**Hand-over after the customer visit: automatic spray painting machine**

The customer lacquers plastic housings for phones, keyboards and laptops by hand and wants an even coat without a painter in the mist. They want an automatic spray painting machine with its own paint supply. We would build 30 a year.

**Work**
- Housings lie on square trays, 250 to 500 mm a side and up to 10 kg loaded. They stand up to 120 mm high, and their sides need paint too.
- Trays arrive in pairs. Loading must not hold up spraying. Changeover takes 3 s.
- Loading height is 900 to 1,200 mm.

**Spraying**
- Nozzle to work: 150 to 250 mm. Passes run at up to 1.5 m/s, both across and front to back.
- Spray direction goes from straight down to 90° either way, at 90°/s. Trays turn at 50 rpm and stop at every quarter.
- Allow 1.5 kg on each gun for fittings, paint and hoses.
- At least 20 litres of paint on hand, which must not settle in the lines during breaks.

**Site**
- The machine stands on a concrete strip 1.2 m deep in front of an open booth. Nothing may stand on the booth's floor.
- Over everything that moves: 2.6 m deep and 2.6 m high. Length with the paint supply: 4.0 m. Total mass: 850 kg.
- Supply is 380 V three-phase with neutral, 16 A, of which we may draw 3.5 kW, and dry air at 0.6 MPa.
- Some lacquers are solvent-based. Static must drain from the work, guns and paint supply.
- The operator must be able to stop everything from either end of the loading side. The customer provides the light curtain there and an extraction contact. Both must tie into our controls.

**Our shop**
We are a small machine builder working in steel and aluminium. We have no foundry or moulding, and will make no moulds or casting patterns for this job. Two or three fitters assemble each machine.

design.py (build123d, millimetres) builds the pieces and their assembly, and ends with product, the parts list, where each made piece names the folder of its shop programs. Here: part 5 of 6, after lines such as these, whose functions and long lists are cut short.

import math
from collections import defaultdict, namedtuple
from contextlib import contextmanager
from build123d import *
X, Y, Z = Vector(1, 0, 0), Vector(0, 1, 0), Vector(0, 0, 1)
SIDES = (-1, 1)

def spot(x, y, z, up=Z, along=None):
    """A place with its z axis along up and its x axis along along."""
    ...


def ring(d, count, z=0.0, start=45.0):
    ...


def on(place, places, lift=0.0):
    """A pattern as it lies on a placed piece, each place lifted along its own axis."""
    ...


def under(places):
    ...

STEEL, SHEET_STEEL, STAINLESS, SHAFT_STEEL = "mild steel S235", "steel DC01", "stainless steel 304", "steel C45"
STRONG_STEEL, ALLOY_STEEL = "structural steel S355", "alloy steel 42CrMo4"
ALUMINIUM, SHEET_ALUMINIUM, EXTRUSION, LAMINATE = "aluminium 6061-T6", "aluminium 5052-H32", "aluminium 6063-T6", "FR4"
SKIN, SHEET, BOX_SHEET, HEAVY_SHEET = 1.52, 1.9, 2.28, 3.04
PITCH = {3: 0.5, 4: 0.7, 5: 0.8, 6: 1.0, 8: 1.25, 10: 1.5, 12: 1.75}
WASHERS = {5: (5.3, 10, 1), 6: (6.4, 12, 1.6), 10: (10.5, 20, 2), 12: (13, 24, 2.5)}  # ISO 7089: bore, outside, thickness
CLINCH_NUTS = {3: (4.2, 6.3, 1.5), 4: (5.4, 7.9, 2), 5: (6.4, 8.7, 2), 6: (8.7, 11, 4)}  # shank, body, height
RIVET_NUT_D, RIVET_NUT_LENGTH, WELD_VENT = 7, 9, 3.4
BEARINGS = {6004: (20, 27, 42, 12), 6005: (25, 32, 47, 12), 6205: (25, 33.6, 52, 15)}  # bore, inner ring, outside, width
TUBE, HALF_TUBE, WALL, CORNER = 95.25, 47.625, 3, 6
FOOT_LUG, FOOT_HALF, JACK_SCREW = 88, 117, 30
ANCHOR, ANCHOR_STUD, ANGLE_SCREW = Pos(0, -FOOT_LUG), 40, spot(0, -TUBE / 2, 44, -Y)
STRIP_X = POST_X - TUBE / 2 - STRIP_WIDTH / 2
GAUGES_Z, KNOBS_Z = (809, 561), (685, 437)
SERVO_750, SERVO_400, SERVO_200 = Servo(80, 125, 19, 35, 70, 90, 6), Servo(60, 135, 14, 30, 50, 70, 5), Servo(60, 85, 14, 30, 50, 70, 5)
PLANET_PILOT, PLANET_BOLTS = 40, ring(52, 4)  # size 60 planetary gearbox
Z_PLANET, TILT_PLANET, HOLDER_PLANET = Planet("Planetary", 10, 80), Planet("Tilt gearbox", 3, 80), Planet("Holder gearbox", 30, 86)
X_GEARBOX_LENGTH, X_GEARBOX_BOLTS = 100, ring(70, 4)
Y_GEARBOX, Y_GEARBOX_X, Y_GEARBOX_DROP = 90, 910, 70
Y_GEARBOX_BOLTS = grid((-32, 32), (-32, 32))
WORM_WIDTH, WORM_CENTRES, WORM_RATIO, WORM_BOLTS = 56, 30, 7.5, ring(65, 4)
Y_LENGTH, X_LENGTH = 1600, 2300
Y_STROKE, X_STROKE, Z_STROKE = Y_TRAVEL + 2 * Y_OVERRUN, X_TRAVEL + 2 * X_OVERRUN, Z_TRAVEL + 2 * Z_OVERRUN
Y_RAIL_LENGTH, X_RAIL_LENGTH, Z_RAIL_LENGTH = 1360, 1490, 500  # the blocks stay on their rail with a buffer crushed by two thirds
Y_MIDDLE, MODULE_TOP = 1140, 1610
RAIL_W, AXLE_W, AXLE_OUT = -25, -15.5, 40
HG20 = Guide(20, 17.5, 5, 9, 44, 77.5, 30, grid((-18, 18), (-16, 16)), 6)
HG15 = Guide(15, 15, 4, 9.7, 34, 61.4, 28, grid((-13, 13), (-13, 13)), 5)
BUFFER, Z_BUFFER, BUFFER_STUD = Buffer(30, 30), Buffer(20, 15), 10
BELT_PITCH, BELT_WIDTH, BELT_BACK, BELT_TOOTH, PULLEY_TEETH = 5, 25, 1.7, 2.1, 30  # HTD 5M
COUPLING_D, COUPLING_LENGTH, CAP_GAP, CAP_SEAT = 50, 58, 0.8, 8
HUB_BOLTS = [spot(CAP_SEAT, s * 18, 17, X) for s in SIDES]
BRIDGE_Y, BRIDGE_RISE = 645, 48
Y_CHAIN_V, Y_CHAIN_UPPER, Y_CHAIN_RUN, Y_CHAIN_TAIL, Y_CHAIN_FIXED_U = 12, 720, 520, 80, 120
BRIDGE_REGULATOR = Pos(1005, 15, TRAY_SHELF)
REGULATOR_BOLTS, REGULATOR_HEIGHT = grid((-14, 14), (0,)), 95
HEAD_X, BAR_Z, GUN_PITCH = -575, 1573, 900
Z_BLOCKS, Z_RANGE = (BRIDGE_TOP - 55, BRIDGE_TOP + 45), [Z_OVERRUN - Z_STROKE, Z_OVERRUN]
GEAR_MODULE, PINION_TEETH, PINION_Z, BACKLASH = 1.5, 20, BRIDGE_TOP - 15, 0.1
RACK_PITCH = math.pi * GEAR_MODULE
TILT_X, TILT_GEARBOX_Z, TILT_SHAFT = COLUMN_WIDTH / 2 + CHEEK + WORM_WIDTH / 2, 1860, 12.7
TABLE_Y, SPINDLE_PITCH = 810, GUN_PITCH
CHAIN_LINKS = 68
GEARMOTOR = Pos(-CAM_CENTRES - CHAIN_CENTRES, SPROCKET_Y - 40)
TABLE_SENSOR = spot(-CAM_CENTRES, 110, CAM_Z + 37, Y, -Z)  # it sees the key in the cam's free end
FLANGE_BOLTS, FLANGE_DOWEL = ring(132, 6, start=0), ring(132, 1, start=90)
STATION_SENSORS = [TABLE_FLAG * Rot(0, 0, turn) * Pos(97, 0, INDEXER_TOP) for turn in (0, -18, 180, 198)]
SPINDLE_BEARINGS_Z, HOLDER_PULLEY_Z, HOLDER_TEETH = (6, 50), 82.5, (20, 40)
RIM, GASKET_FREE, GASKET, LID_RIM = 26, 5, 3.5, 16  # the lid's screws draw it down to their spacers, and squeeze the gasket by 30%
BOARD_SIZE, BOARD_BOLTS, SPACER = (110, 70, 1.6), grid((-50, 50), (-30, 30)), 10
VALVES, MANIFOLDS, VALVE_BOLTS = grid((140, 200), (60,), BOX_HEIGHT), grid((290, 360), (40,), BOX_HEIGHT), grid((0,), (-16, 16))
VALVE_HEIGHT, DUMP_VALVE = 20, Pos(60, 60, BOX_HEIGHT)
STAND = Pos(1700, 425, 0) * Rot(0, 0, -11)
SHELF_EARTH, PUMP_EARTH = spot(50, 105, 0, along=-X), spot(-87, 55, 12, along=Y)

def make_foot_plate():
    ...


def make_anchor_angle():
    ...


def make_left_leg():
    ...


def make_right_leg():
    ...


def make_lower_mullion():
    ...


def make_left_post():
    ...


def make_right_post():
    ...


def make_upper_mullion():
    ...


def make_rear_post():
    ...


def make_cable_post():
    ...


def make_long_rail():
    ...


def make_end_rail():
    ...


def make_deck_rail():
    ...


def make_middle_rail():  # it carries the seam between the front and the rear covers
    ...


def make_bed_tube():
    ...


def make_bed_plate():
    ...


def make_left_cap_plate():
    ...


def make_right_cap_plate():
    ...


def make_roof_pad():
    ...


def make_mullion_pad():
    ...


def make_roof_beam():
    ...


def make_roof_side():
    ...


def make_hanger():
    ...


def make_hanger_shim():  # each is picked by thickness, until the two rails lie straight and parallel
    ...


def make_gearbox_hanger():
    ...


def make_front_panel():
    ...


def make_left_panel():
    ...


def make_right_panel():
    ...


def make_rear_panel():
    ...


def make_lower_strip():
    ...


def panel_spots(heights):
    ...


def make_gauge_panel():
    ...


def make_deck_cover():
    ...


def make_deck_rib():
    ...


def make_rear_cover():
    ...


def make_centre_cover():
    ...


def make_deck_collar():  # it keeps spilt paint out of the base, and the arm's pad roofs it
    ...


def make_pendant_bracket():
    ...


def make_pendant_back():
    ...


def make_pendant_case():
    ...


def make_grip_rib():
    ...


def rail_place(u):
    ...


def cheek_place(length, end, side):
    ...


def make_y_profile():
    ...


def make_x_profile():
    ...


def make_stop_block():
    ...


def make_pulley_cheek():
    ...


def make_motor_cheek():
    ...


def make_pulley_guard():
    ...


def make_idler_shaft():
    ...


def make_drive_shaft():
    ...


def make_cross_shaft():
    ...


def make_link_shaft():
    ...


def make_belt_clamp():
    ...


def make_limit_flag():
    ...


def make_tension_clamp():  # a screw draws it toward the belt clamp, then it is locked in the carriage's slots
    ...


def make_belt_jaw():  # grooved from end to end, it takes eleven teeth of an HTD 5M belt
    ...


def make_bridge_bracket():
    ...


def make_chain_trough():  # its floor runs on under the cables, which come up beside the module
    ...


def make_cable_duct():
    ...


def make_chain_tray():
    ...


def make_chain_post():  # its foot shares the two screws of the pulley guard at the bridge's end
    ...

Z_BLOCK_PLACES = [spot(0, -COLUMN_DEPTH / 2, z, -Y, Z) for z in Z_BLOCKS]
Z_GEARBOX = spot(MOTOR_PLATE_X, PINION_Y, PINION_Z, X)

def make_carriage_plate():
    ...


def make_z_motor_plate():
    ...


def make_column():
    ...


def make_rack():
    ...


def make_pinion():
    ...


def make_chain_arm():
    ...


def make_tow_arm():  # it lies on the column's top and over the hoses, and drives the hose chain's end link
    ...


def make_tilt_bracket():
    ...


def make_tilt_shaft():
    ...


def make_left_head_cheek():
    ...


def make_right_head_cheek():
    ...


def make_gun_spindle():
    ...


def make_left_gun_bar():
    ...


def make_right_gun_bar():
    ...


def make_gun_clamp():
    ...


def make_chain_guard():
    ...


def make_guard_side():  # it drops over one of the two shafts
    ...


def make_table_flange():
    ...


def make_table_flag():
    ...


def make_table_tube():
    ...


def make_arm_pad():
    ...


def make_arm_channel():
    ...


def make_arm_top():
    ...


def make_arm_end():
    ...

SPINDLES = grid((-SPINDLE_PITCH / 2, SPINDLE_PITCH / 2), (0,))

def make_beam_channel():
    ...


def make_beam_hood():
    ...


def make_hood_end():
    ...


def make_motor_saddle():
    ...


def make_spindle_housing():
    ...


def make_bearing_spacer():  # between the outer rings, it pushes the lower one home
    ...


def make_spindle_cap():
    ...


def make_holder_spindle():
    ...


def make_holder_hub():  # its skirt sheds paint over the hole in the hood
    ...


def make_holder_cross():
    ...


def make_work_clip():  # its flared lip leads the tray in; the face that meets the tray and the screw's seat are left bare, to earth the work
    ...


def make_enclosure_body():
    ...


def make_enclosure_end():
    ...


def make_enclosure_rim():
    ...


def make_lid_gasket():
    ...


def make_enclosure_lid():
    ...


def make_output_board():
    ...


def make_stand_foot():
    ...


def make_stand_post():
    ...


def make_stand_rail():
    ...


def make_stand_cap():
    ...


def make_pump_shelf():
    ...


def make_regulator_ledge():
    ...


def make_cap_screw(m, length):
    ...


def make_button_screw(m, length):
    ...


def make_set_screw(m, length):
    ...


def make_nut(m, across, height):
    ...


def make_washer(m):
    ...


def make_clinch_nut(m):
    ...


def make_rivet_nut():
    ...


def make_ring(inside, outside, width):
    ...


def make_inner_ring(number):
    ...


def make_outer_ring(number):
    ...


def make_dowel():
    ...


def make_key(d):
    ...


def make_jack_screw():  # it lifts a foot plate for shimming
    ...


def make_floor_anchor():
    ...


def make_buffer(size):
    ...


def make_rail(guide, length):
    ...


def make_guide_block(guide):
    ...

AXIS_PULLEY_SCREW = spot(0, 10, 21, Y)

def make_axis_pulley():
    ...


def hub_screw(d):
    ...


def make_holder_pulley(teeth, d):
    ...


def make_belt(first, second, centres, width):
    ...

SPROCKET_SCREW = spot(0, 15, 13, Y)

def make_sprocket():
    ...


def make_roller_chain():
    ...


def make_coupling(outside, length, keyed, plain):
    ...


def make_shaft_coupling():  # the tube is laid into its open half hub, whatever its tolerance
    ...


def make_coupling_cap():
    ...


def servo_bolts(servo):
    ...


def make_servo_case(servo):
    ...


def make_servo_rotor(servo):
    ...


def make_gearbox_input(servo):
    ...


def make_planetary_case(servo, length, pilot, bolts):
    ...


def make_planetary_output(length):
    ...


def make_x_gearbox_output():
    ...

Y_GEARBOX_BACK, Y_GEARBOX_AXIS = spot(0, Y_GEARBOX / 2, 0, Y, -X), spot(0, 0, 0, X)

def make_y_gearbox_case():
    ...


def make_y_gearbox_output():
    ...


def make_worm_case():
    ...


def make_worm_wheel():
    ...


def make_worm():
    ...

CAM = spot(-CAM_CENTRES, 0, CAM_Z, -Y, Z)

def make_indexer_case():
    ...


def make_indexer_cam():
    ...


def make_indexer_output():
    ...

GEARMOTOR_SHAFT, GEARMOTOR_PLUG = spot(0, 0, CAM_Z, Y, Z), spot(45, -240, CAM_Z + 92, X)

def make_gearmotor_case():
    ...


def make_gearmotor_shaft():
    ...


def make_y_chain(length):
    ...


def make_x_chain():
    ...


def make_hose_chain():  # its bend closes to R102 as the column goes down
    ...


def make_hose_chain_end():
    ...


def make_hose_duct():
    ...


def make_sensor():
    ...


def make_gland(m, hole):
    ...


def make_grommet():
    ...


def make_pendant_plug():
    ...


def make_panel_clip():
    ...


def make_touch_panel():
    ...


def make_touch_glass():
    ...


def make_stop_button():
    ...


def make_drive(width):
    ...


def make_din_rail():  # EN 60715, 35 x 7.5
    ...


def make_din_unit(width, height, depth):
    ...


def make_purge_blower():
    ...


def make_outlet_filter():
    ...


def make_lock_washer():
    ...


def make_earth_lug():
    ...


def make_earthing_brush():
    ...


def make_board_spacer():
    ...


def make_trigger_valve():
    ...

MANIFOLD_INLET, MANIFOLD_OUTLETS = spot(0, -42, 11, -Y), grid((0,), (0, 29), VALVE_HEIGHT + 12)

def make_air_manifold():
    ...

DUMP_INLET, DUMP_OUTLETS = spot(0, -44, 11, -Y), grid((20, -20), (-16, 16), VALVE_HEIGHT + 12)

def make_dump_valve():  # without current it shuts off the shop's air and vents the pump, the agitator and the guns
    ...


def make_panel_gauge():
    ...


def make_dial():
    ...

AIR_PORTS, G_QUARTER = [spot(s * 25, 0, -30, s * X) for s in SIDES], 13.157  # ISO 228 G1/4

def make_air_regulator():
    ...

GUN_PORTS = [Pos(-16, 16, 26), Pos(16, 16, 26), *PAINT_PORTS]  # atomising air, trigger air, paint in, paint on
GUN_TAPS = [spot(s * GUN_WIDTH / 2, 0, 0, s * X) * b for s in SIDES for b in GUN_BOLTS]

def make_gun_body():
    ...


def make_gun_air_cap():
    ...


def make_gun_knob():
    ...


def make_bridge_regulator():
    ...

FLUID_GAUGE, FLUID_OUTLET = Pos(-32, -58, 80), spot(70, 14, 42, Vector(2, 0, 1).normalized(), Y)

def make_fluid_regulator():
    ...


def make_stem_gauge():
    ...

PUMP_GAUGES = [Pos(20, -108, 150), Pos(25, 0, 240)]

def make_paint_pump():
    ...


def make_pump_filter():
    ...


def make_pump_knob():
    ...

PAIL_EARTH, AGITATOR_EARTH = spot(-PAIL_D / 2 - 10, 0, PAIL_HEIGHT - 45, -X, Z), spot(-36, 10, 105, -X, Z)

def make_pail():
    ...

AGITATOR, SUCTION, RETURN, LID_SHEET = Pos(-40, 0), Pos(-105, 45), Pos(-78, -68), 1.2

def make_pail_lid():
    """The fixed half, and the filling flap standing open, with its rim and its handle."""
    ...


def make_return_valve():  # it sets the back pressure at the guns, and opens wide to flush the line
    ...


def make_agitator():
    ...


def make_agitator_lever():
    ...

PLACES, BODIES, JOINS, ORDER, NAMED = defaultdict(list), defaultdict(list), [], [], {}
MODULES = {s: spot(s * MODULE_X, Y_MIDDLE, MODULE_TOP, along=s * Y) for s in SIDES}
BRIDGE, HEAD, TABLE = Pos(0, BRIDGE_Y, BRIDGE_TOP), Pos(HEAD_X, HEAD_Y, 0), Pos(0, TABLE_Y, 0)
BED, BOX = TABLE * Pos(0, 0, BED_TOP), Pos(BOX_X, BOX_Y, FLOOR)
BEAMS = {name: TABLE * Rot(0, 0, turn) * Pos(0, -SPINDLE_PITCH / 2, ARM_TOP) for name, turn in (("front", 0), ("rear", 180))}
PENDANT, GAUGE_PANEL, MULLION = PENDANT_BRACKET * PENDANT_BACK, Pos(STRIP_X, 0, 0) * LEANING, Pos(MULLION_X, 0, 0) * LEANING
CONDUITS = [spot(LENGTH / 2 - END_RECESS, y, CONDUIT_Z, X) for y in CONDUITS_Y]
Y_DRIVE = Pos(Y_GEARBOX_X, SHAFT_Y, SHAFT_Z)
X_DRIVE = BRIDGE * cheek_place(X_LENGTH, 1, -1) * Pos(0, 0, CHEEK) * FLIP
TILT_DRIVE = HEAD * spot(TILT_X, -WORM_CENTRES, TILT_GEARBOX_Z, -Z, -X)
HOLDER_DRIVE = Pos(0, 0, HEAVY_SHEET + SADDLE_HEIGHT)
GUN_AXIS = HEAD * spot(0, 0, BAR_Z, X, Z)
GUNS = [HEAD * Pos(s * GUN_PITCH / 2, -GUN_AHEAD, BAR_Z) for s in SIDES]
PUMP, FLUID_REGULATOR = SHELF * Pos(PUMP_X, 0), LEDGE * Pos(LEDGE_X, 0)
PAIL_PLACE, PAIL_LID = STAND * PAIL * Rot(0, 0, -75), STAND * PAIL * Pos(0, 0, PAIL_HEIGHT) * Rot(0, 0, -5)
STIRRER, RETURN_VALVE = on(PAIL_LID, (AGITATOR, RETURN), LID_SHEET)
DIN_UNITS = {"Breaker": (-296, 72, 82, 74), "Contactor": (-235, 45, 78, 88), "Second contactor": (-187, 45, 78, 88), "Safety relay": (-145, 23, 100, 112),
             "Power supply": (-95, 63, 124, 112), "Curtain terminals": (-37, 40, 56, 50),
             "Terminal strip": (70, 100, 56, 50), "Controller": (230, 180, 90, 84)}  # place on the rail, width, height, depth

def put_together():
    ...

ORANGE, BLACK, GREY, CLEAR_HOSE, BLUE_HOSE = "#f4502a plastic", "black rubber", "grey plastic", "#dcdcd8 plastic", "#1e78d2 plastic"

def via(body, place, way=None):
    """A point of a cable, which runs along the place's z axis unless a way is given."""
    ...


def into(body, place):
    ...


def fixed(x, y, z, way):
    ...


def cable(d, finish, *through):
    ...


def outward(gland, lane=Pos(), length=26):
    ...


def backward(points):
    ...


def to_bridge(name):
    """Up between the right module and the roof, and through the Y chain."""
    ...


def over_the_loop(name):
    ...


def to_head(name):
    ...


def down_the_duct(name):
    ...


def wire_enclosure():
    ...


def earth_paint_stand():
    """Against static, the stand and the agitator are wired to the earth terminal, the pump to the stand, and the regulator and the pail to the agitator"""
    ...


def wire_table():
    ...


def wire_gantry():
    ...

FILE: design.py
def lay_hoses():
    def to_port(s, port):
        gun, x = GUNS[s > 0], GUN_PORTS[port].position.X
        arch = [spot(-s * 90, 26 + 9 * port, 88, s * X)] if port < 2 else [spot(x - s * 60, -5, 72 + s * x / 6, s * X), spot(x, -42, 15, -Z)]
        return [*[via("bar", gun * place) for place in arch], into("bar", gun * GUN_PORTS[port])]

    def to_gun(name, s, port):
        lane = 9 * (port - 1) if port < 2 else -18
        left = [spot(-120, -34 + lane, BAR_Z + 45, -X), spot(-240, -38 + lane, BAR_Z + 60, -X)]
        right = [spot(-75, -20 + lane, BAR_Z + 45, -Z), spot(-72, -30 + lane, BAR_Z - 15, -Z), spot(90, -34 + lane, BAR_Z - 62, X),
                 spot(250, -38 + lane, BAR_Z - 5, 2 * X + Z)]
        return [*down_the_duct(name), *[via("slide", HEAD * place) for place in (right if s > 0 else left)], *to_port(s, port)]

    def inward(k):
        return backward(outward(CONDUITS[0], Pos(ring(22, 5)[k].position), 40))

    def to_post(k):
        return fixed(1190, 880, 420 + 10 * k, Y)

    def behind_panel(knob, x):
        return [fixed(STRIP_X + x, 300, 500, -Y), fixed(STRIP_X + x, 60, 620, Z), via("frame", knob * spot(x, -50, -30, Y))]

    valves, (control_air, spray_air), regulator = on(BOX, VALVES), on(BOX, MANIFOLDS), BRIDGE * BRIDGE_REGULATOR
    knobs, gauges = on(GAUGE_PANEL, panel_spots(KNOBS_Z), -SKIN), on(GAUGE_PANEL, panel_spots(GAUGES_Z))
    dump = BOX * DUMP_VALVE
    branches = on(dump, DUMP_OUTLETS)

    def to_stand(k):
        return [via("frame", branches[2 + k]), via("frame", dump * spot(-20 - 12 * k, -60, 62, -Y)), via("frame", dump * spot(80, -150 - 12 * k, 20, X)),
                fixed(1200, 500 - 12 * k, 500, (2, 1, -3)), *backward(inward(3 + k))]

    cable(10, ORANGE, fixed(1690, 1300, 5, -Y), fixed(1640, 1060, 50, (-1, -3, 1)), fixed(1570, 800, 150, (-2, -2, 2)), *inward(0),
          fixed(1205, 520, 505, (-2, -1, 3)), via("frame", dump * spot(70, -110, 15, -X)), into("frame", dump * DUMP_INLET))
    for k, manifold in enumerate((control_air, spray_air)):
        cable(8, ORANGE, via("frame", branches[k]), via("frame", dump * spot(30 + 10 * k, -55, 62, -Y)), via("frame", manifold * spot(-60, -80 - 10 * k, 35, X)),
              into("frame", manifold * MANIFOLD_INLET))
    for k, (s, side, valve, knob, gauge, outlet) in enumerate(zip(SIDES, ("left", "right"), valves, knobs, gauges, MANIFOLD_OUTLETS)):
        cable(8, ORANGE, via("frame", spray_air * outlet), via("frame", spray_air * outlet * spot(10, -50, 40 + 12 * k, -Y)), *behind_panel(knob, -62 + 10 * k),
              into("frame", knob * AIR_PORTS[0]))
        cable(4, ORANGE, via("frame", knob * spot(0, 0, -55, -Z)), via("frame", gauge * Pos(0, 0, -38)))
        cable(8, ORANGE, via("frame", knob * AIR_PORTS[1]), *backward(behind_panel(knob, 62 - 10 * k)), to_post(k), *to_head(f"{side} air"), *to_gun(f"{side} air", s, 0))
        cable(6, ORANGE, via("frame", control_air * outlet), via("frame", valve * Pos(55, -50, 65), (-2, -2, -1)), via("frame", valve * spot(0, -32, 11, Y)))
        cable(6, ORANGE, via("frame", valve * Pos(0, 0, VALVE_HEIGHT)), via("frame", valve * Pos(35, 30, 62), X + Y), fixed(1120, 740, 590 + 8 * k, X + Y), to_post(3 + k),
              *to_head(f"{side} trigger"), *to_gun(f"{side} trigger", s, 1))
    cable(8, CLEAR_HOSE, via("frame", FLUID_REGULATOR * FLUID_OUTLET), via("frame", FLUID_REGULATOR * spot(125, 20, 72, X)), via("frame", FLUID_REGULATOR * spot(170, 50, 25, -Z)),
          via("frame", STAND * spot(150, 215, 500, -X)), via("frame", STAND * Pos(-90, 260, 400), -Z), fixed(1520, 690, 225, (-3, -1, 1)), *inward(2),
          fixed(1230, 720, 380, Y), to_post(2), *to_bridge("paint"), via("bridge", BRIDGE * spot(1135, -75, 70, -X)),
          via("bridge", regulator * spot(22, 0, 56, -X)))
    cable(8, CLEAR_HOSE, via("bridge", regulator * spot(0, -84, REGULATOR_HEIGHT, -Y)), via("bridge", regulator * Pos(-25, -130, 50), (-1, 0, -2)),
          via("bridge", regulator * Pos(-75, -60, 22), Y - X),
          *over_the_loop("paint"), *to_gun("paint", -1, 2))
    cable(8, CLEAR_HOSE, *backward(to_port(-1, 3)), via("slide", HEAD * spot(60, -62, BAR_Z - 72, X)), *to_port(1, 2))
    cable(6, CLEAR_HOSE, via("frame", RETURN_VALVE * Pos(0, 0, 46)), via("frame", STAND * spot(40, 260, 420, -X)), fixed(1520, 670, 245, (-3, -1, 0)), *inward(1),
          fixed(1240, 720, 390, Y), to_post(5), *to_head("return"), *to_gun("return", 1, 3))
    cable(12, CLEAR_HOSE, via("frame", PAIL_LID * SUCTION * Pos(0, 0, -290)), via("frame", PAIL_LID * SUCTION * Pos(0, 0, 60)), via("frame", PUMP * Pos(15, 145, -150)),
          via("frame", PUMP * Pos(15, 145, -35)), via("frame", PUMP * spot(0, 78, 20, -Y)))
    cable(8, CLEAR_HOSE, via("frame", PUMP * spot(0, 78, 188, Y)), via("frame", PUMP * spot(-15, 165, 20, -Z)), via("frame", PUMP * spot(35, 100, -140, -Y)),
          via("frame", FLUID_REGULATOR * Pos(140, 50, -15), -Y), via("frame", FLUID_REGULATOR * spot(62, 0, 24, -X)))
    cable(6, ORANGE, via("frame", PAIL_LID * AGITATOR * spot(0, -100, 111, -Y)), via("frame", STAND * spot(110, 175, 420, -X)), fixed(1620, 720, 330, (-3, 1, -2)),
          fixed(1500, 690, 255, (-3, -1, 0)), *backward(to_stand(1)))
    cable(8, BLUE_HOSE, via("frame", PUMP * spot(-5, -108, 120, -X)), via("frame", PUMP * spot(-100, -55, 100, Y)), via("frame", PUMP * spot(-48, 0, 105, X)))
    cable(6, BLUE_HOSE, via("frame", PUMP * spot(40, 22, 230, Y)), via("frame", PUMP * spot(95, 35, 255, X)), via("frame", PUMP * spot(150, 15, 200, -Z)),
          via("frame", PUMP * spot(22, 0, 165, -X)))
    cable(10, ORANGE, via("frame", PUMP * spot(20, -108, 128, Vector(2, 0, -1).normalized(), Y) * Pos(0, 0, 110)), fixed(2095, 500, 660, -Z),
          fixed(1910, 370, 335, (-3, -1, -3)), fixed(1720, 365, 220, (-4, 0, -1)),
          fixed(1570, 440, 190, Y), fixed(1520, 640, 215, (-3, 1, 1)), *backward(to_stand(0)))


# ================================================================ joints and drives
BELT_FEED = PULLEY_TEETH * BELT_PITCH / 360  # mm a degree
RACK_FEED = PINION_TEETH * RACK_PITCH / 360
Y_RANGE = [Y_MIDDLE - BRIDGE_Y + s * Y_STROKE / 2 for s in SIDES]
X_RANGE = [s * X_STROKE / 2 - HEAD_X for s in SIDES]


def joint(name, kind, parent, moves, place, axis, span=None):
    return {"name": name, "type": kind, "on": parent, "moves": moves, "at": list(place.position), "axis": list(axis), **({"range": span} if span else {})}


def turning(body, parent, place, axis, span=None):
    return joint(body, "hinge", parent, body, place, axis, span)


def geared(rotor, output, ratio, between):
    return {"follows": rotor, "drive": output, "ratio": ratio, "between": between, "unit": True}


def belted(follows, drive, between, belt, **ratio):
    return {"follows": follows, "drive": drive, "between": between, "belt": belt, **ratio}


def copies(piece, shape):
    return [place * shape for place in PLACES[piece]]


def made(material, finish, *names):
    return {name: {"folder": name.lower().replace(" ", "_"), "material": material, "finish": finish} for name in names}


def bought(name, material, finish, grams=None, threads=()):
    return {"bought": name, "material": material, "finish": finish, **({"grams": grams} if grams else {}), **({"threads": list(threads)} if threads else {})}


def threads(places, m, depth, pitch=None, male=False):
    return [{"male": male, "d": m, "pitch": pitch or PITCH[m], "from": list(p.position), "to": list((p * Pos(0, 0, -depth)).position)} for p in places]


def block_threads(guide):
    return threads(on(Pos(), guide.holes, guide.height), guide.screw, guide.thread)


def adapter_threads(servo, z):
    return threads(under(on(Pos(), servo_bolts(servo), z)), servo.screw, 15)


if __name__ == "__main__":
    put_together()
    for run in (wire_enclosure, earth_paint_stand, wire_table, wire_gantry, lay_hoses):
        run()

    assembly = Compound(children=[
        *copies("Foot plate", make_foot_plate()),  # Foot plate
        *copies("Left leg", make_left_leg()),  # Left leg
        *copies("Right leg", make_right_leg()),  # Right leg
        *copies("Rear post", make_rear_post()),  # Rear post
        *copies("Cable post", make_cable_post()),  # Cable post
        *copies("Long rail", make_long_rail()),  # Long rail
        *copies("End rail", make_end_rail()),  # End rail
        *copies("Bed tube", make_bed_tube()),  # Bed tube
        *copies("Bed plate", make_bed_plate()),  # Bed plate
        *copies("Deck rail", make_deck_rail()),  # Deck rail
        *copies("Middle rail", make_middle_rail()),  # Middle rail
        *copies("Lower mullion", make_lower_mullion()),  # Lower mullion
        *copies("Left post", make_left_post()),  # Left post
        *copies("Right post", make_right_post()),  # Right post
        *copies("Upper mullion", make_upper_mullion()),  # Upper mullion
        *copies("Left cap plate", make_left_cap_plate()),  # Left cap plate
        *copies("Right cap plate", make_right_cap_plate()),  # Right cap plate
        *copies("Rivet nut M5", make_rivet_nut()),  # Rivet nut M5
        *copies("Roof beam", make_roof_beam()),  # Roof beam
        *copies("Roof side", make_roof_side()),  # Roof side
        *copies("Roof pad", make_roof_pad()),  # Roof pad
        *copies("Hanger", make_hanger()),  # Hanger
        *copies("Hanger shim", make_hanger_shim()),  # Hanger shim
        *copies("Mullion pad", make_mullion_pad()),  # Mullion pad
        *copies("Gearbox hanger", make_gearbox_hanger()),  # Gearbox hanger
        *copies("Jack screw", make_jack_screw()),  # Jack screw
        *copies("Foot nut", make_nut(12, 18, 10.8)),  # Foot nut
        *copies("Anchor angle", make_anchor_angle()),  # Anchor angle
        *copies("Floor anchor", make_floor_anchor()),  # Floor anchor
        *copies("Washer M12", make_washer(12)),  # Washer M12
        *copies("Enclosure body", make_enclosure_body()),  # Enclosure body
        *copies("Enclosure end", make_enclosure_end()),  # Enclosure end
        *copies("Enclosure rim", make_enclosure_rim()),  # Enclosure rim
        *copies("Clinch nut M3", make_clinch_nut(3)),  # Clinch nut M3
        *copies("Clinch nut M4", make_clinch_nut(4)),  # Clinch nut M4
        *copies("Clinch nut M5", make_clinch_nut(5)),  # Clinch nut M5
        *copies("Gland M32", make_gland(32, 24)),  # Gland M32
        *copies("Gland nut M32", make_nut(32, 41, 6)),  # Gland nut M32
        *copies("Servo drive", make_drive(45)),  # Servo drive
        *copies("Inverter", make_drive(72)),  # Inverter
        *copies("DIN rail", make_din_rail()),  # DIN rail
        *copies("Breaker", make_din_unit(*DIN_UNITS["Breaker"][1:])),  # Breaker
        *copies("Contactor", make_din_unit(*DIN_UNITS["Contactor"][1:])),  # Contactor
        *copies("Safety relay", make_din_unit(*DIN_UNITS["Safety relay"][1:])),  # Safety relay
        *copies("Power supply", make_din_unit(*DIN_UNITS["Power supply"][1:])),  # Power supply
        *copies("Curtain terminals", make_din_unit(*DIN_UNITS["Curtain terminals"][1:])),  # Curtain terminals
        *copies("Terminal strip", make_din_unit(*DIN_UNITS["Terminal strip"][1:])),  # Terminal strip
        *copies("Controller", make_din_unit(*DIN_UNITS["Controller"][1:])),  # Controller
        *copies("Board spacer", make_board_spacer()),  # Board spacer
        *copies("Output board", make_output_board()),  # Output board
        *copies("Lock washer", make_lock_washer()),  # Lock washer
        *copies("Earth lug", make_earth_lug()),  # Earth lug
        *copies("Purge blower", make_purge_blower()),  # Purge blower
        *copies("Outlet filter", make_outlet_filter()),  # Outlet filter
        *copies("Lid gasket", make_lid_gasket()),  # Lid gasket
        *copies("Lid spacer", make_ring(5.3, 9, GASKET)),  # Lid spacer
        *copies("Enclosure lid", make_enclosure_lid()),  # Enclosure lid
        *copies("Trigger valve", make_trigger_valve()),  # Trigger valve
        *copies("Air manifold", make_air_manifold()),  # Air manifold
        *copies("Dump valve", make_dump_valve()),  # Dump valve
        *copies("Indexer case", make_indexer_case()),  # Indexer case
        *copies("Indexer cam", make_indexer_cam()),  # Indexer cam
        *copies("Indexer output", make_indexer_output()),  # Indexer output
        *copies("Cam sensor", make_sensor()),  # Cam sensor
        *copies("Gearmotor", make_gearmotor_case()),  # Gearmotor
        *copies("Gearmotor shaft", make_gearmotor_shaft()),  # Gearmotor shaft
        *copies("Washer M10", make_washer(10)),  # Washer M10
        *copies("Nut M10", make_nut(10, 16, 8.4)),  # Nut M10
        *copies("Sprocket", make_sprocket()),  # Sprocket
        *copies("Roller chain", make_roller_chain()),  # Roller chain
        *copies("Chain guard", make_chain_guard()),  # Chain guard
        *copies("Guard side", make_guard_side()),  # Guard side
        *copies("Dowel", make_dowel()),  # Dowel
        *copies("Lower strip", make_lower_strip()),  # Lower strip
        *copies("Washer M5", make_washer(5)),  # Washer M5
        *copies("Gauge panel", make_gauge_panel()),  # Gauge panel
        *copies("Panel gauge", make_panel_gauge()),  # Panel gauge
        *copies("Panel gauge dial", make_dial()),  # Panel gauge dial
        *copies("Air regulator", make_air_regulator()),  # Air regulator
        *copies("Regulator nut", make_ring(42, 52, 9)),  # Regulator nut
        *copies("Front panel", make_front_panel()),  # Front panel
        *copies("Pendant plug", make_pendant_plug()),  # Pendant plug
        *copies("Gland nut M20", make_nut(20, 26, 6)),  # Gland nut M20
        *copies("Left panel", make_left_panel()),  # Left panel
        *copies("Right panel", make_right_panel()),  # Right panel
        *copies("Gland M50", make_gland(50, 36)),  # Gland M50
        *copies("Gland nut M50", make_nut(50, 60, 6)),  # Gland nut M50
        *copies("Grommet", make_grommet()),  # Grommet
        *copies("Centre cover", make_centre_cover()),  # Centre cover
        *copies("Rear cover", make_rear_cover()),  # Rear cover
        *copies("Deck collar", make_deck_collar()),  # Deck collar
        *copies("Deck cover", make_deck_cover()),  # Deck cover
        *copies("Deck rib", make_deck_rib()),  # Deck rib
        *copies("Pendant bracket", make_pendant_bracket()),  # Pendant bracket
        *copies("Pendant back", make_pendant_back()),  # Pendant back
        *copies("Pendant case", make_pendant_case()),  # Pendant case
        *copies("Grip rib", make_grip_rib()),  # Grip rib
        *copies("Gland M20", make_gland(20, 8)),  # Gland M20
        *copies("Stop button", make_stop_button()),  # Stop button
        *copies("Button nut", make_nut(22, 27, 6)),  # Button nut
        *copies("Touch panel", make_touch_panel()),  # Touch panel
        *copies("Touch glass", make_touch_glass()),  # Touch glass
        *copies("Panel clip", make_panel_clip()),  # Panel clip
        *copies("Arm channel", make_arm_channel()),  # Arm channel
        *copies("Arm pad", make_arm_pad()),  # Arm pad
        *copies("Arm end", make_arm_end()),  # Arm end
        *copies("Arm top", make_arm_top()),  # Arm top
        *copies("Table flange", make_table_flange()),  # Table flange
        *copies("Table tube", make_table_tube()),  # Table tube
        *copies("Table flag", make_table_flag()),  # Table flag
        *copies("Beam channel", make_beam_channel()),  # Beam channel
        *copies("Spindle housing", make_spindle_housing()),  # Spindle housing
        *copies("Bearing spacer", make_bearing_spacer()),  # Bearing spacer
        *copies("Holder spindle", make_holder_spindle()),  # Holder spindle
        *copies("Bearing 6205 inner ring", make_inner_ring(6205)),  # Bearing 6205 inner ring
        *copies("Bearing 6205 outer ring", make_outer_ring(6205)),  # Bearing 6205 outer ring
        *copies("Spindle cap", make_spindle_cap()),  # Spindle cap
        *copies("Lip seal", make_ring(25, 35, 7)),  # Lip seal
        *copies("Earthing brush", make_earthing_brush()),  # Earthing brush
        *copies("Sensor", make_sensor()),  # Sensor
        *copies("Key 6", make_key(20)),  # Key 6
        *copies("Spindle pulley", make_holder_pulley(HOLDER_TEETH[1], 20)),  # Spindle pulley
        *copies("Motor saddle", make_motor_saddle()),  # Motor saddle
        *copies("Planetary case", make_planetary_case(SERVO_400, Z_PLANET.length, PLANET_PILOT, PLANET_BOLTS)),  # Planetary case
        *copies("Planetary input", make_gearbox_input(SERVO_400)),  # Planetary input
        *copies("Planetary output", make_planetary_output(Z_PLANET.length)),  # Planetary output
        *copies("Tilt gearbox case", make_planetary_case(SERVO_400, TILT_PLANET.length, PLANET_PILOT, PLANET_BOLTS)),  # Tilt gearbox case
        *copies("Tilt gearbox input", make_gearbox_input(SERVO_400)),  # Tilt gearbox input
        *copies("Tilt gearbox output", make_planetary_output(TILT_PLANET.length)),  # Tilt gearbox output
        *copies("Holder gearbox case", make_planetary_case(SERVO_400, HOLDER_PLANET.length, PLANET_PILOT, PLANET_BOLTS)),  # Holder gearbox case
        *copies("Holder gearbox input", make_gearbox_input(SERVO_400)),  # Holder gearbox input
        *copies("Holder gearbox output", make_planetary_output(HOLDER_PLANET.length)),  # Holder gearbox output
        *copies("Servo 200 W", make_servo_case(SERVO_200)),  # Servo 200 W
        *copies("Servo 200 W rotor", make_servo_rotor(SERVO_200)),  # Servo 200 W rotor
        *copies("Motor pulley", make_holder_pulley(HOLDER_TEETH[0], 14)),  # Motor pulley
        *copies("Holder belt", make_belt(*HOLDER_TEETH, SPINDLE_PITCH / 2, 15)),  # Holder belt
        *copies("Beam hood", make_beam_hood()),  # Beam hood
        *copies("Hood end", make_hood_end()),  # Hood end
        *copies("Holder hub", make_holder_hub()),  # Holder hub
        *copies("Holder cross", make_holder_cross()),  # Holder cross
        *copies("Work clip", make_work_clip()),  # Work clip
        *copies("Y profile", make_y_profile()),  # Y profile
        *copies("Y rail", make_rail(HG20, Y_RAIL_LENGTH)),  # Y rail
        *copies("Y block", make_guide_block(HG20)),  # Y block
        *copies("Buffer", make_buffer(BUFFER)),  # Buffer
        *copies("Z buffer", make_buffer(Z_BUFFER)),  # Z buffer
        *copies("Stop block", make_stop_block()),  # Stop block
        *copies("Pulley cheek", make_pulley_cheek()),  # Pulley cheek
        *copies("Axis pulley", make_axis_pulley()),  # Axis pulley
        *copies("Drive shaft", make_drive_shaft()),  # Drive shaft
        *copies("Bearing 6004 inner ring", make_inner_ring(6004)),  # Bearing 6004 inner ring
        *copies("Bearing 6004 outer ring", make_outer_ring(6004)),  # Bearing 6004 outer ring
        *copies("Idler shaft", make_idler_shaft()),  # Idler shaft
        *copies("Bridge bracket", make_bridge_bracket()),  # Bridge bracket
        *copies("Belt clamp", make_belt_clamp()),  # Belt clamp
        *copies("Tension clamp", make_tension_clamp()),  # Tension clamp
        *copies("Washer M6", make_washer(6)),  # Washer M6
        *copies("Belt jaw", make_belt_jaw()),  # Belt jaw
        *copies("Limit flag", make_limit_flag()),  # Limit flag
        *copies("Y belt", make_belt(PULLEY_TEETH, PULLEY_TEETH, Y_LENGTH + 2 * AXLE_OUT, BELT_WIDTH)),  # Y belt
        *copies("Pulley guard", make_pulley_guard()),  # Pulley guard
        *copies("Shaft coupling", make_shaft_coupling()),  # Shaft coupling
        *copies("Coupling cap", make_coupling_cap()),  # Coupling cap
        *copies("Cross shaft", make_cross_shaft()),  # Cross shaft
        *copies("Link shaft", make_link_shaft()),  # Link shaft
        *copies("Y gearbox case", make_y_gearbox_case()),  # Y gearbox case
        *copies("Y gearbox input", make_gearbox_input(SERVO_750)),  # Y gearbox input
        *copies("Y gearbox output", make_y_gearbox_output()),  # Y gearbox output
        *copies("Servo 750 W", make_servo_case(SERVO_750)),  # Servo 750 W
        *copies("Servo 750 W rotor", make_servo_rotor(SERVO_750)),  # Servo 750 W rotor
        *copies("X profile", make_x_profile()),  # X profile
        *copies("X rail", make_rail(HG20, X_RAIL_LENGTH)),  # X rail
        *copies("Carriage plate", make_carriage_plate()),  # Carriage plate
        *copies("Nut M8", make_nut(8, 13, 6.8)),  # Nut M8
        *copies("Z block", make_guide_block(HG15)),  # Z block
        *copies("X block", make_guide_block(HG20)),  # X block
        *copies("Column", make_column()),  # Column
        *copies("Z rail", make_rail(HG15, Z_RAIL_LENGTH)),  # Z rail
        *copies("Rack", make_rack()),  # Rack
        *copies("Hose duct", make_hose_duct()),  # Hose duct
        *copies("Z motor plate", make_z_motor_plate()),  # Z motor plate
        *copies("Servo 400 W", make_servo_case(SERVO_400)),  # Servo 400 W
        *copies("Servo 400 W rotor", make_servo_rotor(SERVO_400)),  # Servo 400 W rotor
        *copies("Pinion", make_pinion()),  # Pinion
        *copies("Left head cheek", make_left_head_cheek()),  # Left head cheek
        *copies("Gun spindle", make_gun_spindle()),  # Gun spindle
        *copies("Bearing 6005 inner ring", make_inner_ring(6005)),  # Bearing 6005 inner ring
        *copies("Bearing 6005 outer ring", make_outer_ring(6005)),  # Bearing 6005 outer ring
        *copies("Key 5", make_key(14)),  # Key 5
        *copies("Right head cheek", make_right_head_cheek()),  # Right head cheek
        *copies("Worm case", make_worm_case()),  # Worm case
        *copies("Worm", make_worm()),  # Worm
        *copies("Worm wheel", make_worm_wheel()),  # Worm wheel
        *copies("Worm coupling", make_coupling(30, 40, 9, TILT_SHAFT)),  # Worm coupling
        *copies("Tilt shaft", make_tilt_shaft()),  # Tilt shaft
        *copies("Tilt coupling", make_coupling(30, 40, 14, TILT_SHAFT)),  # Tilt coupling
        *copies("Tilt bracket", make_tilt_bracket()),  # Tilt bracket
        *copies("Left gun bar", make_left_gun_bar()),  # Left gun bar
        *copies("Gun clamp", make_gun_clamp()),  # Gun clamp
        *copies("Gun body", make_gun_body()),  # Gun body
        *copies("Gun air cap", make_gun_air_cap()),  # Gun air cap
        *copies("Gun knob", make_gun_knob()),  # Gun knob
        *copies("Right gun bar", make_right_gun_bar()),  # Right gun bar
        *copies("Motor cheek", make_motor_cheek()),  # Motor cheek
        *copies("X gearbox case", make_planetary_case(SERVO_750, X_GEARBOX_LENGTH, BEARINGS[6004][2] - 8, X_GEARBOX_BOLTS)),  # X gearbox case
        *copies("X gearbox input", make_gearbox_input(SERVO_750)),  # X gearbox input
        *copies("X gearbox output", make_x_gearbox_output()),  # X gearbox output
        *copies("X belt", make_belt(PULLEY_TEETH, PULLEY_TEETH, X_LENGTH + 2 * AXLE_OUT, BELT_WIDTH)),  # X belt
        *copies("Chain trough", make_chain_trough()),  # Chain trough
        *copies("Cable duct", make_cable_duct()),  # Cable duct
        *copies("Chain tray", make_chain_tray()),  # Chain tray
        *copies("Bridge regulator", make_bridge_regulator()),  # Bridge regulator
        *copies("Chain post", make_chain_post()),  # Chain post
        *copies("Y chain tail", make_y_chain(Y_CHAIN_TAIL)),  # Y chain tail
        *copies("Y chain run", make_y_chain(Y_CHAIN_RUN)),  # Y chain run
        *copies("Hose chain", make_hose_chain()),  # Hose chain
        *copies("Tow arm", make_tow_arm()),  # Tow arm
        *copies("Hose chain end", make_hose_chain_end()),  # Hose chain end
        *copies("Chain arm", make_chain_arm()),  # Chain arm
        *copies("X chain", make_x_chain()),  # X chain
        *copies("Rear panel", make_rear_panel()),  # Rear panel
        *copies("Stand post", make_stand_post()),  # Stand post
        *copies("Stand cap", make_stand_cap()),  # Stand cap
        *copies("Stand foot", make_stand_foot()),  # Stand foot
        *copies("Stand rail", make_stand_rail()),  # Stand rail
        *copies("Pump shelf", make_pump_shelf()),  # Pump shelf
        *copies("Regulator ledge", make_regulator_ledge()),  # Regulator ledge
        *copies("Clinch nut M6", make_clinch_nut(6)),  # Clinch nut M6
        *copies("Paint pump", make_paint_pump()),  # Paint pump
        *copies("Pump filter", make_pump_filter()),  # Pump filter
        *copies("Pump knob", make_pump_knob()),  # Pump knob
        *copies("Fluid regulator", make_fluid_regulator()),  # Fluid regulator
        *copies("Stem gauge", make_stem_gauge()),  # Stem gauge
        *copies("Stem gauge dial", make_dial()),  # Stem gauge dial
        *copies("Pail", make_pail()),  # Pail
        *copies("Pail lid", make_pail_lid()),  # Pail lid
        *copies("Agitator", make_agitator()),  # Agitator
        *copies("Agitator lever", make_agitator_lever()),  # Agitator lever
        *copies("Return valve", make_return_valve()),  # Return valve
        *copies("Button screw M3x6", make_button_screw(3, 6)),  # Button screw M3x6
        *copies("Button screw M4x8", make_button_screw(4, 8)),  # Button screw M4x8
        *copies("Button screw M4x12", make_button_screw(4, 12)),  # Button screw M4x12
        *copies("Button screw M5x8", make_button_screw(5, 8)),  # Button screw M5x8
        *copies("Button screw M5x10", make_button_screw(5, 10)),  # Button screw M5x10
        *copies("Button screw M5x12", make_button_screw(5, 12)),  # Button screw M5x12
        *copies("Cap screw M3x10", make_cap_screw(3, 10)),  # Cap screw M3x10
        *copies("Cap screw M4x12", make_cap_screw(4, 12)),  # Cap screw M4x12
        *copies("Cap screw M4x16", make_cap_screw(4, 16)),  # Cap screw M4x16
        *copies("Cap screw M4x20", make_cap_screw(4, 20)),  # Cap screw M4x20
        *copies("Cap screw M4x25", make_cap_screw(4, 25)),  # Cap screw M4x25
        *copies("Cap screw M5x10", make_cap_screw(5, 10)),  # Cap screw M5x10
        *copies("Cap screw M5x12", make_cap_screw(5, 12)),  # Cap screw M5x12
        *copies("Cap screw M5x16", make_cap_screw(5, 16)),  # Cap screw M5x16
        *copies("Cap screw M5x20", make_cap_screw(5, 20)),  # Cap screw M5x20
        *copies("Cap screw M5x30", make_cap_screw(5, 30)),  # Cap screw M5x30
        *copies("Cap screw M6x12", make_cap_screw(6, 12)),  # Cap screw M6x12
        *copies("Cap screw M6x16", make_cap_screw(6, 16)),  # Cap screw M6x16
        *copies("Cap screw M6x20", make_cap_screw(6, 20)),  # Cap screw M6x20
        *copies("Cap screw M6x30", make_cap_screw(6, 30)),  # Cap screw M6x30
        *copies("Cap screw M6x80", make_cap_screw(6, 80)),  # Cap screw M6x80
        *copies("Cap screw M8x25", make_cap_screw(8, 25)),  # Cap screw M8x25
        *copies("Cap screw M8x55", make_cap_screw(8, 55)),  # Cap screw M8x55
        *copies("Cap screw M10x20", make_cap_screw(10, 20)),  # Cap screw M10x20
        *copies("Cap screw M10x30", make_cap_screw(10, 30)),  # Cap screw M10x30
        *copies("Cap screw M10x45", make_cap_screw(10, 45)),  # Cap screw M10x45
        *copies("Set screw M4x6", make_set_screw(4, 6)),  # Set screw M4x6
        *copies("Set screw M4x20", make_set_screw(4, 20)),  # Set screw M4x20
        *copies("Set screw M5x8", make_set_screw(5, 8)),  # Set screw M5x8
        *copies("Set screw M8x30", make_set_screw(8, 30)),  # Set screw M8x30
    ])

    CREAM, BLUE, DARK_BLUE, BLACK_PAINT, GREY_PAINT = "#c6d0c0 paint", "#2f6fcc paint", "#17458f paint", "#202124 paint", "#6e7378 paint"
    SERVOS = {750: ("AC servo motor 750 W 220 V, 2.39 N m, 3000 rpm, with encoder", 2400),
              400: ("AC servo motor 400 W 220 V, 1.27 N m, 3000 rpm, with encoder and 24 V brake", 1400),
              200: ("AC servo motor 200 W 220 V, 0.64 N m, 3000 rpm, with encoder", 780)}
    PLANETS = {planet: f"planetary gearbox size 60, {planet.ratio}:1" for planet in (Z_PLANET, TILT_PLANET, HOLDER_PLANET)}
    X_GEARBOX = "planetary gearbox size 80, 5:1, keyed hollow output"
    Y_REDUCER = "right-angle gearbox size 90, 5:1, two keyed output shafts 19"
    WORM_GEARBOX, INDEXER = f"worm gearbox size 030, {WORM_RATIO}:1", "cam indexer gearbox size 110, two stops, hollow flange output"
    BRAKE_MOTOR = "brake gear motor 380 V 400 W, 20 rpm, 170 N m"
    GUN, PUMP_SET = "automatic air spray gun, 1.3 mm nozzle", "air-driven diaphragm paint pump with filter and regulators"
    PAIL_SET = "stainless paint pail 23 l with lid, air agitator and return valve"
    PANEL_GAUGE, STEM_GAUGE, TOUCH_PANEL = "panel pressure gauge 40, 0 to 1 MPa", "pressure gauge 50, 0 to 1 MPa", "colour touch panel 5.6 inch 24 V 5 W"

    product = {
        "name": "Five-axis gantry spray painting machine",
        "yearly": 30,
        "pieces": {
            **made(STEEL, CREAM, "Left leg", "Right leg", "Lower mullion", "Left post", "Right post", "Upper mullion", "Rear post", "Cable post", "Long rail",
                   "End rail", "Deck rail", "Middle rail", "Bed tube",
                   "Bed plate", "Left cap plate", "Right cap plate", "Roof pad", "Mullion pad", "Roof beam", "Roof side", "Hanger", "Gearbox hanger", "Chain post"),
            **made(STEEL, GREY_PAINT, "Foot plate", "Table flange", "Table tube", "Beam channel", "Motor saddle"),
            **made(STEEL, "#a9aba8 paint", "Arm pad", "Arm channel", "Arm top", "Arm end"),
            **made(STEEL, "#dedcc0 paint", "Holder hub", "Work clip"),
            **made(STRONG_STEEL, "#dedcc0 paint", "Holder cross"),
            **made(STEEL, DARK_BLUE, "Stand foot", "Stand post", "Stand rail", "Stand cap", "Pump shelf", "Regulator ledge"),
            **made(STEEL, "#7d6a44 paint", "Bridge bracket"),
            **made(STEEL, "zinc steel", "Anchor angle", "Chain arm", "Tow arm", "Tilt bracket"),
            **made(SHEET_STEEL, "zinc steel", "Limit flag", "Table flag"),
            **made(SHEET_STEEL, CREAM, "Chain trough"),
            **made(STEEL, "#ee7412 paint", "Pendant bracket", "Pendant back", "Grip rib"),
            **made(SHEET_STEEL, BLUE, "Front panel", "Left panel", "Right panel", "Rear panel", "Lower strip", "Gauge panel", "Cable duct"),
            **made(SHEET_STEEL, "#ee7412 paint", "Pendant case"),
            **made(SHEET_STEEL, GREY_PAINT, "Chain guard", "Guard side"),
            **made(SHEET_STEEL, "#c8c9c4 paint", "Enclosure body", "Enclosure end", "Enclosure lid"),
            **made(STEEL, "#c8c9c4 paint", "Enclosure rim"),
            **made(SHEET_STEEL, BLACK_PAINT, "Pulley guard"),
            **made(STAINLESS, "stainless steel", "Deck cover", "Deck rib", "Rear cover", "Centre cover", "Deck collar", "Beam hood", "Hood end", "Cross shaft", "Tilt shaft",
                   "Link shaft", "Hanger shim", "Left gun bar", "Right gun bar"),
            **made(SHAFT_STEEL, "blackened steel", "Idler shaft", "Drive shaft", "Holder spindle", "Spindle housing", "Bearing spacer", "Spindle cap", "Rack", "Pinion"),
            **made(ALLOY_STEEL, "blackened steel", "Gun spindle"),
            **made(EXTRUSION, "aluminium", "Y profile", "X profile", "Column"),
            **made(SHEET_ALUMINIUM, "aluminium", "Chain tray"),
            **made(ALUMINIUM, "black anodised aluminium", "Pulley cheek", "Motor cheek"),
            **made(ALUMINIUM, "aluminium", "Belt clamp", "Tension clamp", "Belt jaw", "Carriage plate", "Z motor plate", "Left head cheek", "Right head cheek", "Gun clamp",
                   "Stop block"),
            **made(LAMINATE, "green plastic", "Output board"),
            **{name: {"bought": f"{standard} {name.split()[-1]}"}
               for kind, standard in (("Cap", "ISO4762"), ("Button", "ISO7380"), ("Set", "ISO4026")) for name in PLACES if name.startswith(kind + " screw")},
            **{f"Bearing {number} {part} ring": {"bought": f"BEARING {number}"} for number in BEARINGS for part in ("inner", "outer")},
            **{f"Washer M{m}": {"bought": f"ISO7089 M{m}"} for m in WASHERS},
            **{f"Clinch nut M{m}": {"bought": f"CLINCH M{m}"} for m in CLINCH_NUTS},
            "Rivet nut M5": {**bought("blind rivet nut M5, thin flush head, grip 0.5 to 3", STEEL, "zinc steel",
                                      threads=threads([Pos(0, 0, -WALL - 1)], 5, RIVET_NUT_LENGTH - WALL - 1)), "set": True},
            **{f"Nut M{m}": {"bought": f"ISO4032 M{m}"} for m in (8, 10)},
            "Jack screw": {"bought": f"ISO4017 M12x{JACK_SCREW}"},
            "Foot nut": {"bought": "ISO4032 M12"},
            "Floor anchor": bought("wedge anchor M12, set 70 deep in concrete", STEEL, "zinc steel", threads=threads([Pos(0, 0, ANCHOR_STUD)], 12, ANCHOR_STUD, male=True)),
            "Dowel": {"bought": "ISO2338 10x24"},
            "Key 5": bought("parallel key DIN 6885 A 5x5x25", SHAFT_STEEL, "steel"),
            "Key 6": bought("parallel key DIN 6885 A 6x6x25", SHAFT_STEEL, "steel"),
            "Buffer": bought("cellular polyurethane buffer 30 x 30, 35 J, steel face, M6 stud", "TPU", "black rubber", 30, threads([Pos()], 6, BUFFER_STUD, male=True)),
            "Z buffer": bought("polyurethane buffer 20 x 15 with M6 stud", "TPU", "black rubber", 10, threads([Pos()], 6, BUFFER_STUD, male=True)),
            "Lip seal": bought("shaft seal DIN 3760 25x35x7 FKM", "rubber FKM", "black rubber"),
            "Y rail": bought(f"linear guide HG20, rail {Y_RAIL_LENGTH}, two blocks", SHAFT_STEEL, "steel"),
            "Y block": bought(f"linear guide HG20, rail {Y_RAIL_LENGTH}, two blocks", SHAFT_STEEL, "steel", 300, block_threads(HG20)),
            "X rail": bought(f"linear guide HG20, rail {X_RAIL_LENGTH}, two blocks", SHAFT_STEEL, "steel"),
            "X block": bought(f"linear guide HG20, rail {X_RAIL_LENGTH}, two blocks", SHAFT_STEEL, "steel", 300, block_threads(HG20)),
            "Z rail": bought(f"linear guide HG15, rail {Z_RAIL_LENGTH}, two blocks", SHAFT_STEEL, "steel"),
            "Z block": bought(f"linear guide HG15, rail {Z_RAIL_LENGTH}, two blocks", SHAFT_STEEL, "steel", 180, block_threads(HG15)),
            "Axis pulley": bought("timing pulley HTD 5M-25, 30 teeth, keyed bore 20", ALUMINIUM, "aluminium", threads=threads(on(Pos(), [AXIS_PULLEY_SCREW], 8), 5, 8)),
            "Motor pulley": bought("timing pulley HTD 5M, 20 teeth, for two belts, keyed bore 14", ALUMINIUM, "aluminium",
                                   threads=threads(on(Pos(), [hub_screw(14)], 7), 4, 7)),

            "Spindle pulley": bought("timing pulley HTD 5M, 40 teeth, for two belts, keyed bore 20", ALUMINIUM, "aluminium", threads=threads(on(Pos(), [hub_screw(20)], 10), 4, 10)),
            "Y belt": bought("timing belt HTD 5M-25, steel cord, open, 3490 long", "rubber", "black rubber"),
            "X belt": bought("timing belt HTD 5M-25, steel cord, open, 4890 long", "rubber", "black rubber"),
            "Holder belt": bought("timing belt HTD 1050-5M-15", "rubber", "black rubber"),
            "Sprocket": bought("sprocket 08B-1, 19 teeth, keyed bore 30", SHAFT_STEEL, "blackened steel", threads=threads(on(Pos(), [SPROCKET_SCREW], 8), 5, 8)),
            "Roller chain": bought(f"roller chain 08B-1, {CHAIN_LINKS} links", SHAFT_STEEL, "blackened steel", 590),
            **{f"Servo {watts} W": bought(name, ALUMINIUM, BLACK_PAINT, case) for watts, (name, case) in SERVOS.items()},
            **{f"Servo {watts} W rotor": bought(name, SHAFT_STEEL, "steel") for watts, (name, _) in SERVOS.items()},
            **{f"{planet.name} case": bought(name, ALUMINIUM, "aluminium", 550, threads(PLANET_BOLTS, 5, 14) + adapter_threads(SERVO_400, -planet.length))
               for planet, name in PLANETS.items()},
            **{f"{planet.name} input": bought(name, SHAFT_STEEL, "steel", 150) for planet, name in PLANETS.items()},
            **{f"{planet.name} output": bought(name, SHAFT_STEEL, "steel") for planet, name in PLANETS.items()},
            "X gearbox case": bought(X_GEARBOX, ALUMINIUM, "aluminium", 1700, threads(X_GEARBOX_BOLTS, 6, 14) + adapter_threads(SERVO_750, -X_GEARBOX_LENGTH)),
            "X gearbox input": bought(X_GEARBOX, SHAFT_STEEL, "steel", 160),
            "X gearbox output": bought(X_GEARBOX, SHAFT_STEEL, "steel"),
            "Y gearbox case": bought(Y_REDUCER, ALUMINIUM, "#1c2c55 paint", 2600,
                                     threads(on(Y_GEARBOX_BACK, Y_GEARBOX_BOLTS), 6, 14) + adapter_threads(SERVO_750, -Y_GEARBOX_DROP)),
            "Y gearbox input": bought(Y_REDUCER, SHAFT_STEEL, "steel", 160),
            "Y gearbox output": bought(Y_REDUCER, SHAFT_STEEL, "blackened steel", 1400),
            "Worm case": bought(WORM_GEARBOX, ALUMINIUM, "aluminium", 700, threads(under(WORM_BOLTS), 6, 14)),
            "Worm": bought(WORM_GEARBOX, SHAFT_STEEL, "steel", 100),
            "Worm wheel": bought(WORM_GEARBOX, "phosphor bronze", "steel", 400),
            "Indexer case": bought(INDEXER, "cast iron", GREY_PAINT, 45000, threads([TABLE_SENSOR, *STATION_SENSORS], 3, 8)),
            "Indexer cam": bought(INDEXER, SHAFT_STEEL, "steel", 8000),
            "Indexer output": bought(INDEXER, SHAFT_STEEL, "steel", 12000, threads(FLANGE_BOLTS, 8, 16)),
            "Gearmotor": bought(BRAKE_MOTOR, ALUMINIUM, GREY_PAINT, 15000),
            "Gearmotor shaft": bought(BRAKE_MOTOR, SHAFT_STEEL, "steel", 700),
            "Shaft coupling": bought("jaw coupling 50 x 58 without backlash, clamp hub 19 keyed, half-shell hub 25.4", ALUMINIUM, BLACK_PAINT,
                                     threads=threads(on(Pos(), HUB_BOLTS, -CAP_SEAT), 5, 14)),
            "Coupling cap": bought("half shell 25.4 for the jaw coupling", ALUMINIUM, BLACK_PAINT),
            "Tilt coupling": bought("clamp coupling 30 x 40, bores 14 keyed and 12.7", ALUMINIUM, "aluminium"),
            "Worm coupling": bought("clamp coupling 30 x 40, bores 9 and 12.7", ALUMINIUM, "aluminium"),
            **{f"Y chain {part}": bought("cable chain 26 x 56, R55", "PA6", "black plastic") for part in ("run", "tail")},
            "X chain": bought("cable chain 20 x 46, R75", "PA6", "black plastic"),
            "Hose chain": bought("cable chain 26 x 68, R100", "PA6", "black plastic"),
            "Hose chain end": bought("end link for cable chain 26 x 68", "PA6", "black plastic"),
            "Hose duct": bought("slotted wiring duct 40 x 25", "PVC", "#d4d4d6 plastic"),
            "Sensor": bought("inductive proximity switch 8 x 23, top sensing, 24 V 10 mA", "PBT-GF30", "black plastic"),
            "Cam sensor": bought("inductive proximity switch 8 x 23, front sensing, 24 V 10 mA", "PBT-GF30", "black plastic"),
            **{f"Gland M{m}": bought(f"cable gland M{m}x1.5", "PA6", "black plastic", threads=threads([Pos()], m, 11, 1.5, True)) for m in (20, 32, 50)},
            **{f"Gland nut M{m}": bought(f"lock nut M{m}x1.5", "PA6", "black plastic", threads=threads([Pos(0, 0, 6)], m, 6, 1.5)) for m in (20, 32, 50)},
            "Grommet": bought("snap grommet for a 50 hole", "rubber NBR", "black rubber"),
            "Pendant plug": bought("round connector M20, 9 poles, keyed, with elbow plug", "zinc", "chrome", 80, threads([Pos()], 20, 12, 1.5, True)),
            "Touch panel": bought(TOUCH_PANEL, "ABS", "#55565c plastic", 400),
            "Panel clip": bought("mounting clip for the touch panel", "PA6", "black plastic"),
            "Touch glass": bought(TOUCH_PANEL, "glass", "#a8adb8 plastic"),
            "Stop button": bought("emergency stop button 22 mm, 40 head, two break contacts, 24 V", "PA6", "red plastic", threads=threads([Pos()], 22, 14, 1.5, True)),
            "Button nut": bought("fixing nut M22x1.5", "PA6", "black plastic", threads=threads([Pos(0, 0, 6)], 22, 6, 1.5)),
            "Servo drive": bought("servo drive 220 V, up to 750 W, 5 A (15 A peak)", "ABS", "#3a3c40 plastic", 1000),
            "Inverter": bought("inverter 380 V 750 W, 2.5 A, with brake output", "ABS", "#3a3c40 plastic", 1200),
            "DIN rail": bought("DIN rail EN 60715 35 x 7.5", STEEL, "zinc steel"),
            "Breaker": bought("circuit breaker, 3 poles and neutral, 16 A, rail clip", "PA6", "white plastic", 330),
            "Contactor": bought("contactor 3 poles 18 A, mirror contact, coil 24 V, rail clip", "PA6", GREY, 380),
            "Safety relay": bought("safety relay, two channels, monitored manual reset, instant and 0.5 s delayed contacts, 24 V, rail clip", "PA6", "yellow plastic", 200),
            "Power supply": bought("power supply 220 V to 24 V 5 A, rail clip", ALUMINIUM, "aluminium", 700),
            "Terminal strip": bought("terminal strip, 16 ways with earth terminals, rail clip", "PA6", GREY, 200),
            "Curtain terminals": bought("terminal strip, 6 ways, rail clip", "PA6", GREY, 80),
            "Controller": bought("motion PLC 24 V, six axes, 24 inputs, 16 outputs, rail clip", "ABS", "#3a3c40 plastic", 800),
            "Board spacer": bought("hexagon spacer M3 x 10, male and female", "brass C360", "brass",
                                   threads=threads([Pos()], 3, 6, male=True) + threads([Pos(0, 0, SPACER)], 3, 8)),
            "Trigger valve": bought("solenoid valve 3/2, G1/4, 24 V 3 W", ALUMINIUM, "aluminium", 150),
            "Lock washer": bought("serrated lock washer DIN 6798 A 5.3", "spring steel", "zinc steel"),
            "Earth lug": bought("ring lug DIN 46234 5-6, for the earth wire", "copper", "copper"),
            "Earthing brush": bought("earthing brush M6, sprung carbon tip, 3 N", "brass C360", "brass", threads=threads([Pos()], 6, 6, male=True)),
            "Air manifold": bought("air manifold with three push-in fittings", ALUMINIUM, "aluminium", 70),
            "Purge blower": bought("radial fan 24 V 12 W, 40 m3/h, 80 flange, hose inlet 36, with run signal", "ABS", "black plastic", 220),
            "Lid gasket": bought("sealing strip 26 x 5, closed-cell NBR foam, self-adhesive", "foam", "black rubber"),
            "Lid spacer": bought("spacer sleeve 5.3 x 9 x 3.5", STEEL, "zinc steel"),
            "Dump valve": bought("solenoid dump valve 3/2, G3/8, 24 V 3 W, with silencer and four push-in outlets", ALUMINIUM, "aluminium", 350),
            "Outlet filter": bought("outlet filter 80 x 80 with non-return flap", "ABS", "black plastic"),
            "Panel gauge": bought(PANEL_GAUGE, STEEL, BLACK_PAINT, 80),
            "Panel gauge dial": bought(PANEL_GAUGE, ALUMINIUM, "white paint"),
            "Air regulator": bought("air pressure regulator G1/4, 0.05 to 0.85 MPa", "zinc", "black plastic", 320,
                                    threads([Pos(0, 0, 12)], 42, 12, 1.5, True) + threads(AIR_PORTS, G_QUARTER, 11, 1.337)),
            "Regulator nut": bought("panel nut M42x1.5", "PA6", "black plastic", threads=threads([Pos(0, 0, 9)], 42, 9, 1.5)),
            "Gun body": bought(GUN, ALUMINIUM, "#1767c0 paint", 400, threads(GUN_TAPS, 5, 12)),
            "Gun air cap": bought(GUN, ALUMINIUM, "chrome", 50),
            "Gun knob": bought(GUN, ALUMINIUM, BLACK_PAINT, 70),
            "Bridge regulator": bought("paint flow regulator G1/4", ALUMINIUM, "#5d6362 paint", 600, threads(under(REGULATOR_BOLTS), 5, 12)),
            "Fluid regulator": bought("paint pressure regulator with surge chamber", ALUMINIUM, "#3c4260 paint", 1200,
                                      threads(under(REGULATOR_BOLTS), 5, 12) + threads([FLUID_GAUGE], 10, 10, 1)),
            "Stem gauge": bought(STEM_GAUGE, STEEL, BLACK_PAINT, 110, threads([Pos()], 10, 8, 1, True)),
            "Stem gauge dial": bought(STEM_GAUGE, ALUMINIUM, "white paint"),
            "Paint pump": bought(PUMP_SET, ALUMINIUM, BLACK_PAINT, 4200, threads([PUMP_EARTH], 5, 9)),
            "Pump filter": bought(PUMP_SET, ALUMINIUM, "aluminium", 700, threads(PUMP_GAUGES, 10, 10, 1)),
            "Pump knob": bought(PUMP_SET, "ABS", "#c8303a plastic"),
            "Pail": bought(PAIL_SET, STAINLESS, "stainless steel", threads=threads([PAIL_EARTH], 5, 9)),
            "Pail lid": bought(PAIL_SET, STAINLESS, "stainless steel"),
            "Agitator": bought(PAIL_SET, ALUMINIUM, "aluminium", 1800, threads([AGITATOR_EARTH], 5, 9)),
            "Agitator lever": bought(PAIL_SET, "ABS", "#c8303a plastic"),
            "Return valve": bought(PAIL_SET, "brass C360", "brass"),
        },
        "bodies": dict(BODIES),
        "joins": JOINS,
        "joints": [
            joint("y", "slide", "frame", "bridge", MODULES[1] * rail_place(BRIDGE_Y - Y_MIDDLE), Y, Y_RANGE),
            joint("x", "slide", "bridge", "carriage", BRIDGE * rail_place(HEAD_X), X, X_RANGE),
            joint("z", "slide", "carriage", "slide", HEAD * Z_BLOCK_PLACES[0], Z, Z_RANGE),
            joint("tilt", "hinge", "slide", "bar", GUN_AXIS, X, [-90, 90]),
            turning("table", "frame", BED, Z, [0, 180]),
            *[turning(f"{name} holder {k}", "table", beam * s, Z) for name, beam in BEAMS.items() for k, s in enumerate(SPINDLES, 1)],
            *[turning(f"{name} {part}", "table", beam * HOLDER_DRIVE, Z) for name, beam in BEAMS.items() for part in ("pulley", "rotor")],
            turning("y pulley", "frame", Y_DRIVE, -X),
            *[turning(f"{name} idler", "frame", MODULES[s] * Pos(-s * (Y_LENGTH / 2 + AXLE_OUT), 0, AXLE_W), -X) for s, name in zip(SIDES, ("left", "right"))],
            turning("y rotor", "frame", Y_DRIVE * Pos(0, 0, -Y_GEARBOX_DROP), Z),
            turning("x pulley", "bridge", X_DRIVE, Y),
            turning("x idler", "bridge", BRIDGE * cheek_place(X_LENGTH, -1, 1), Y),
            turning("x rotor", "bridge", X_DRIVE * Pos(0, 0, -X_GEARBOX_LENGTH), Y),
            turning("pinion", "carriage", HEAD * Z_GEARBOX, -X),
            turning("z rotor", "carriage", HEAD * Z_GEARBOX * Pos(0, 0, -Z_PLANET.length), -X),
            turning("worm", "slide", TILT_DRIVE, Z),
            turning("tilt rotor", "slide", TILT_DRIVE * Pos(0, 0, -TILT_PLANET.length), Z),
            turning("cam", "frame", BED * CAM, Y),
            turning("gearmotor", "frame", BED * GEARMOTOR * GEARMOTOR_SHAFT, Y),
        ],
        "stops": [{"joint": axis, "at": at, "between": pair}
                  for axis, span, pairs in (("y", Y_RANGE, NAMED["right"]["stops"]), ("x", X_RANGE, NAMED["x"]["stops"]), ("z", Z_RANGE, NAMED["z stops"]))
                  for at, pair in zip(span, pairs)],
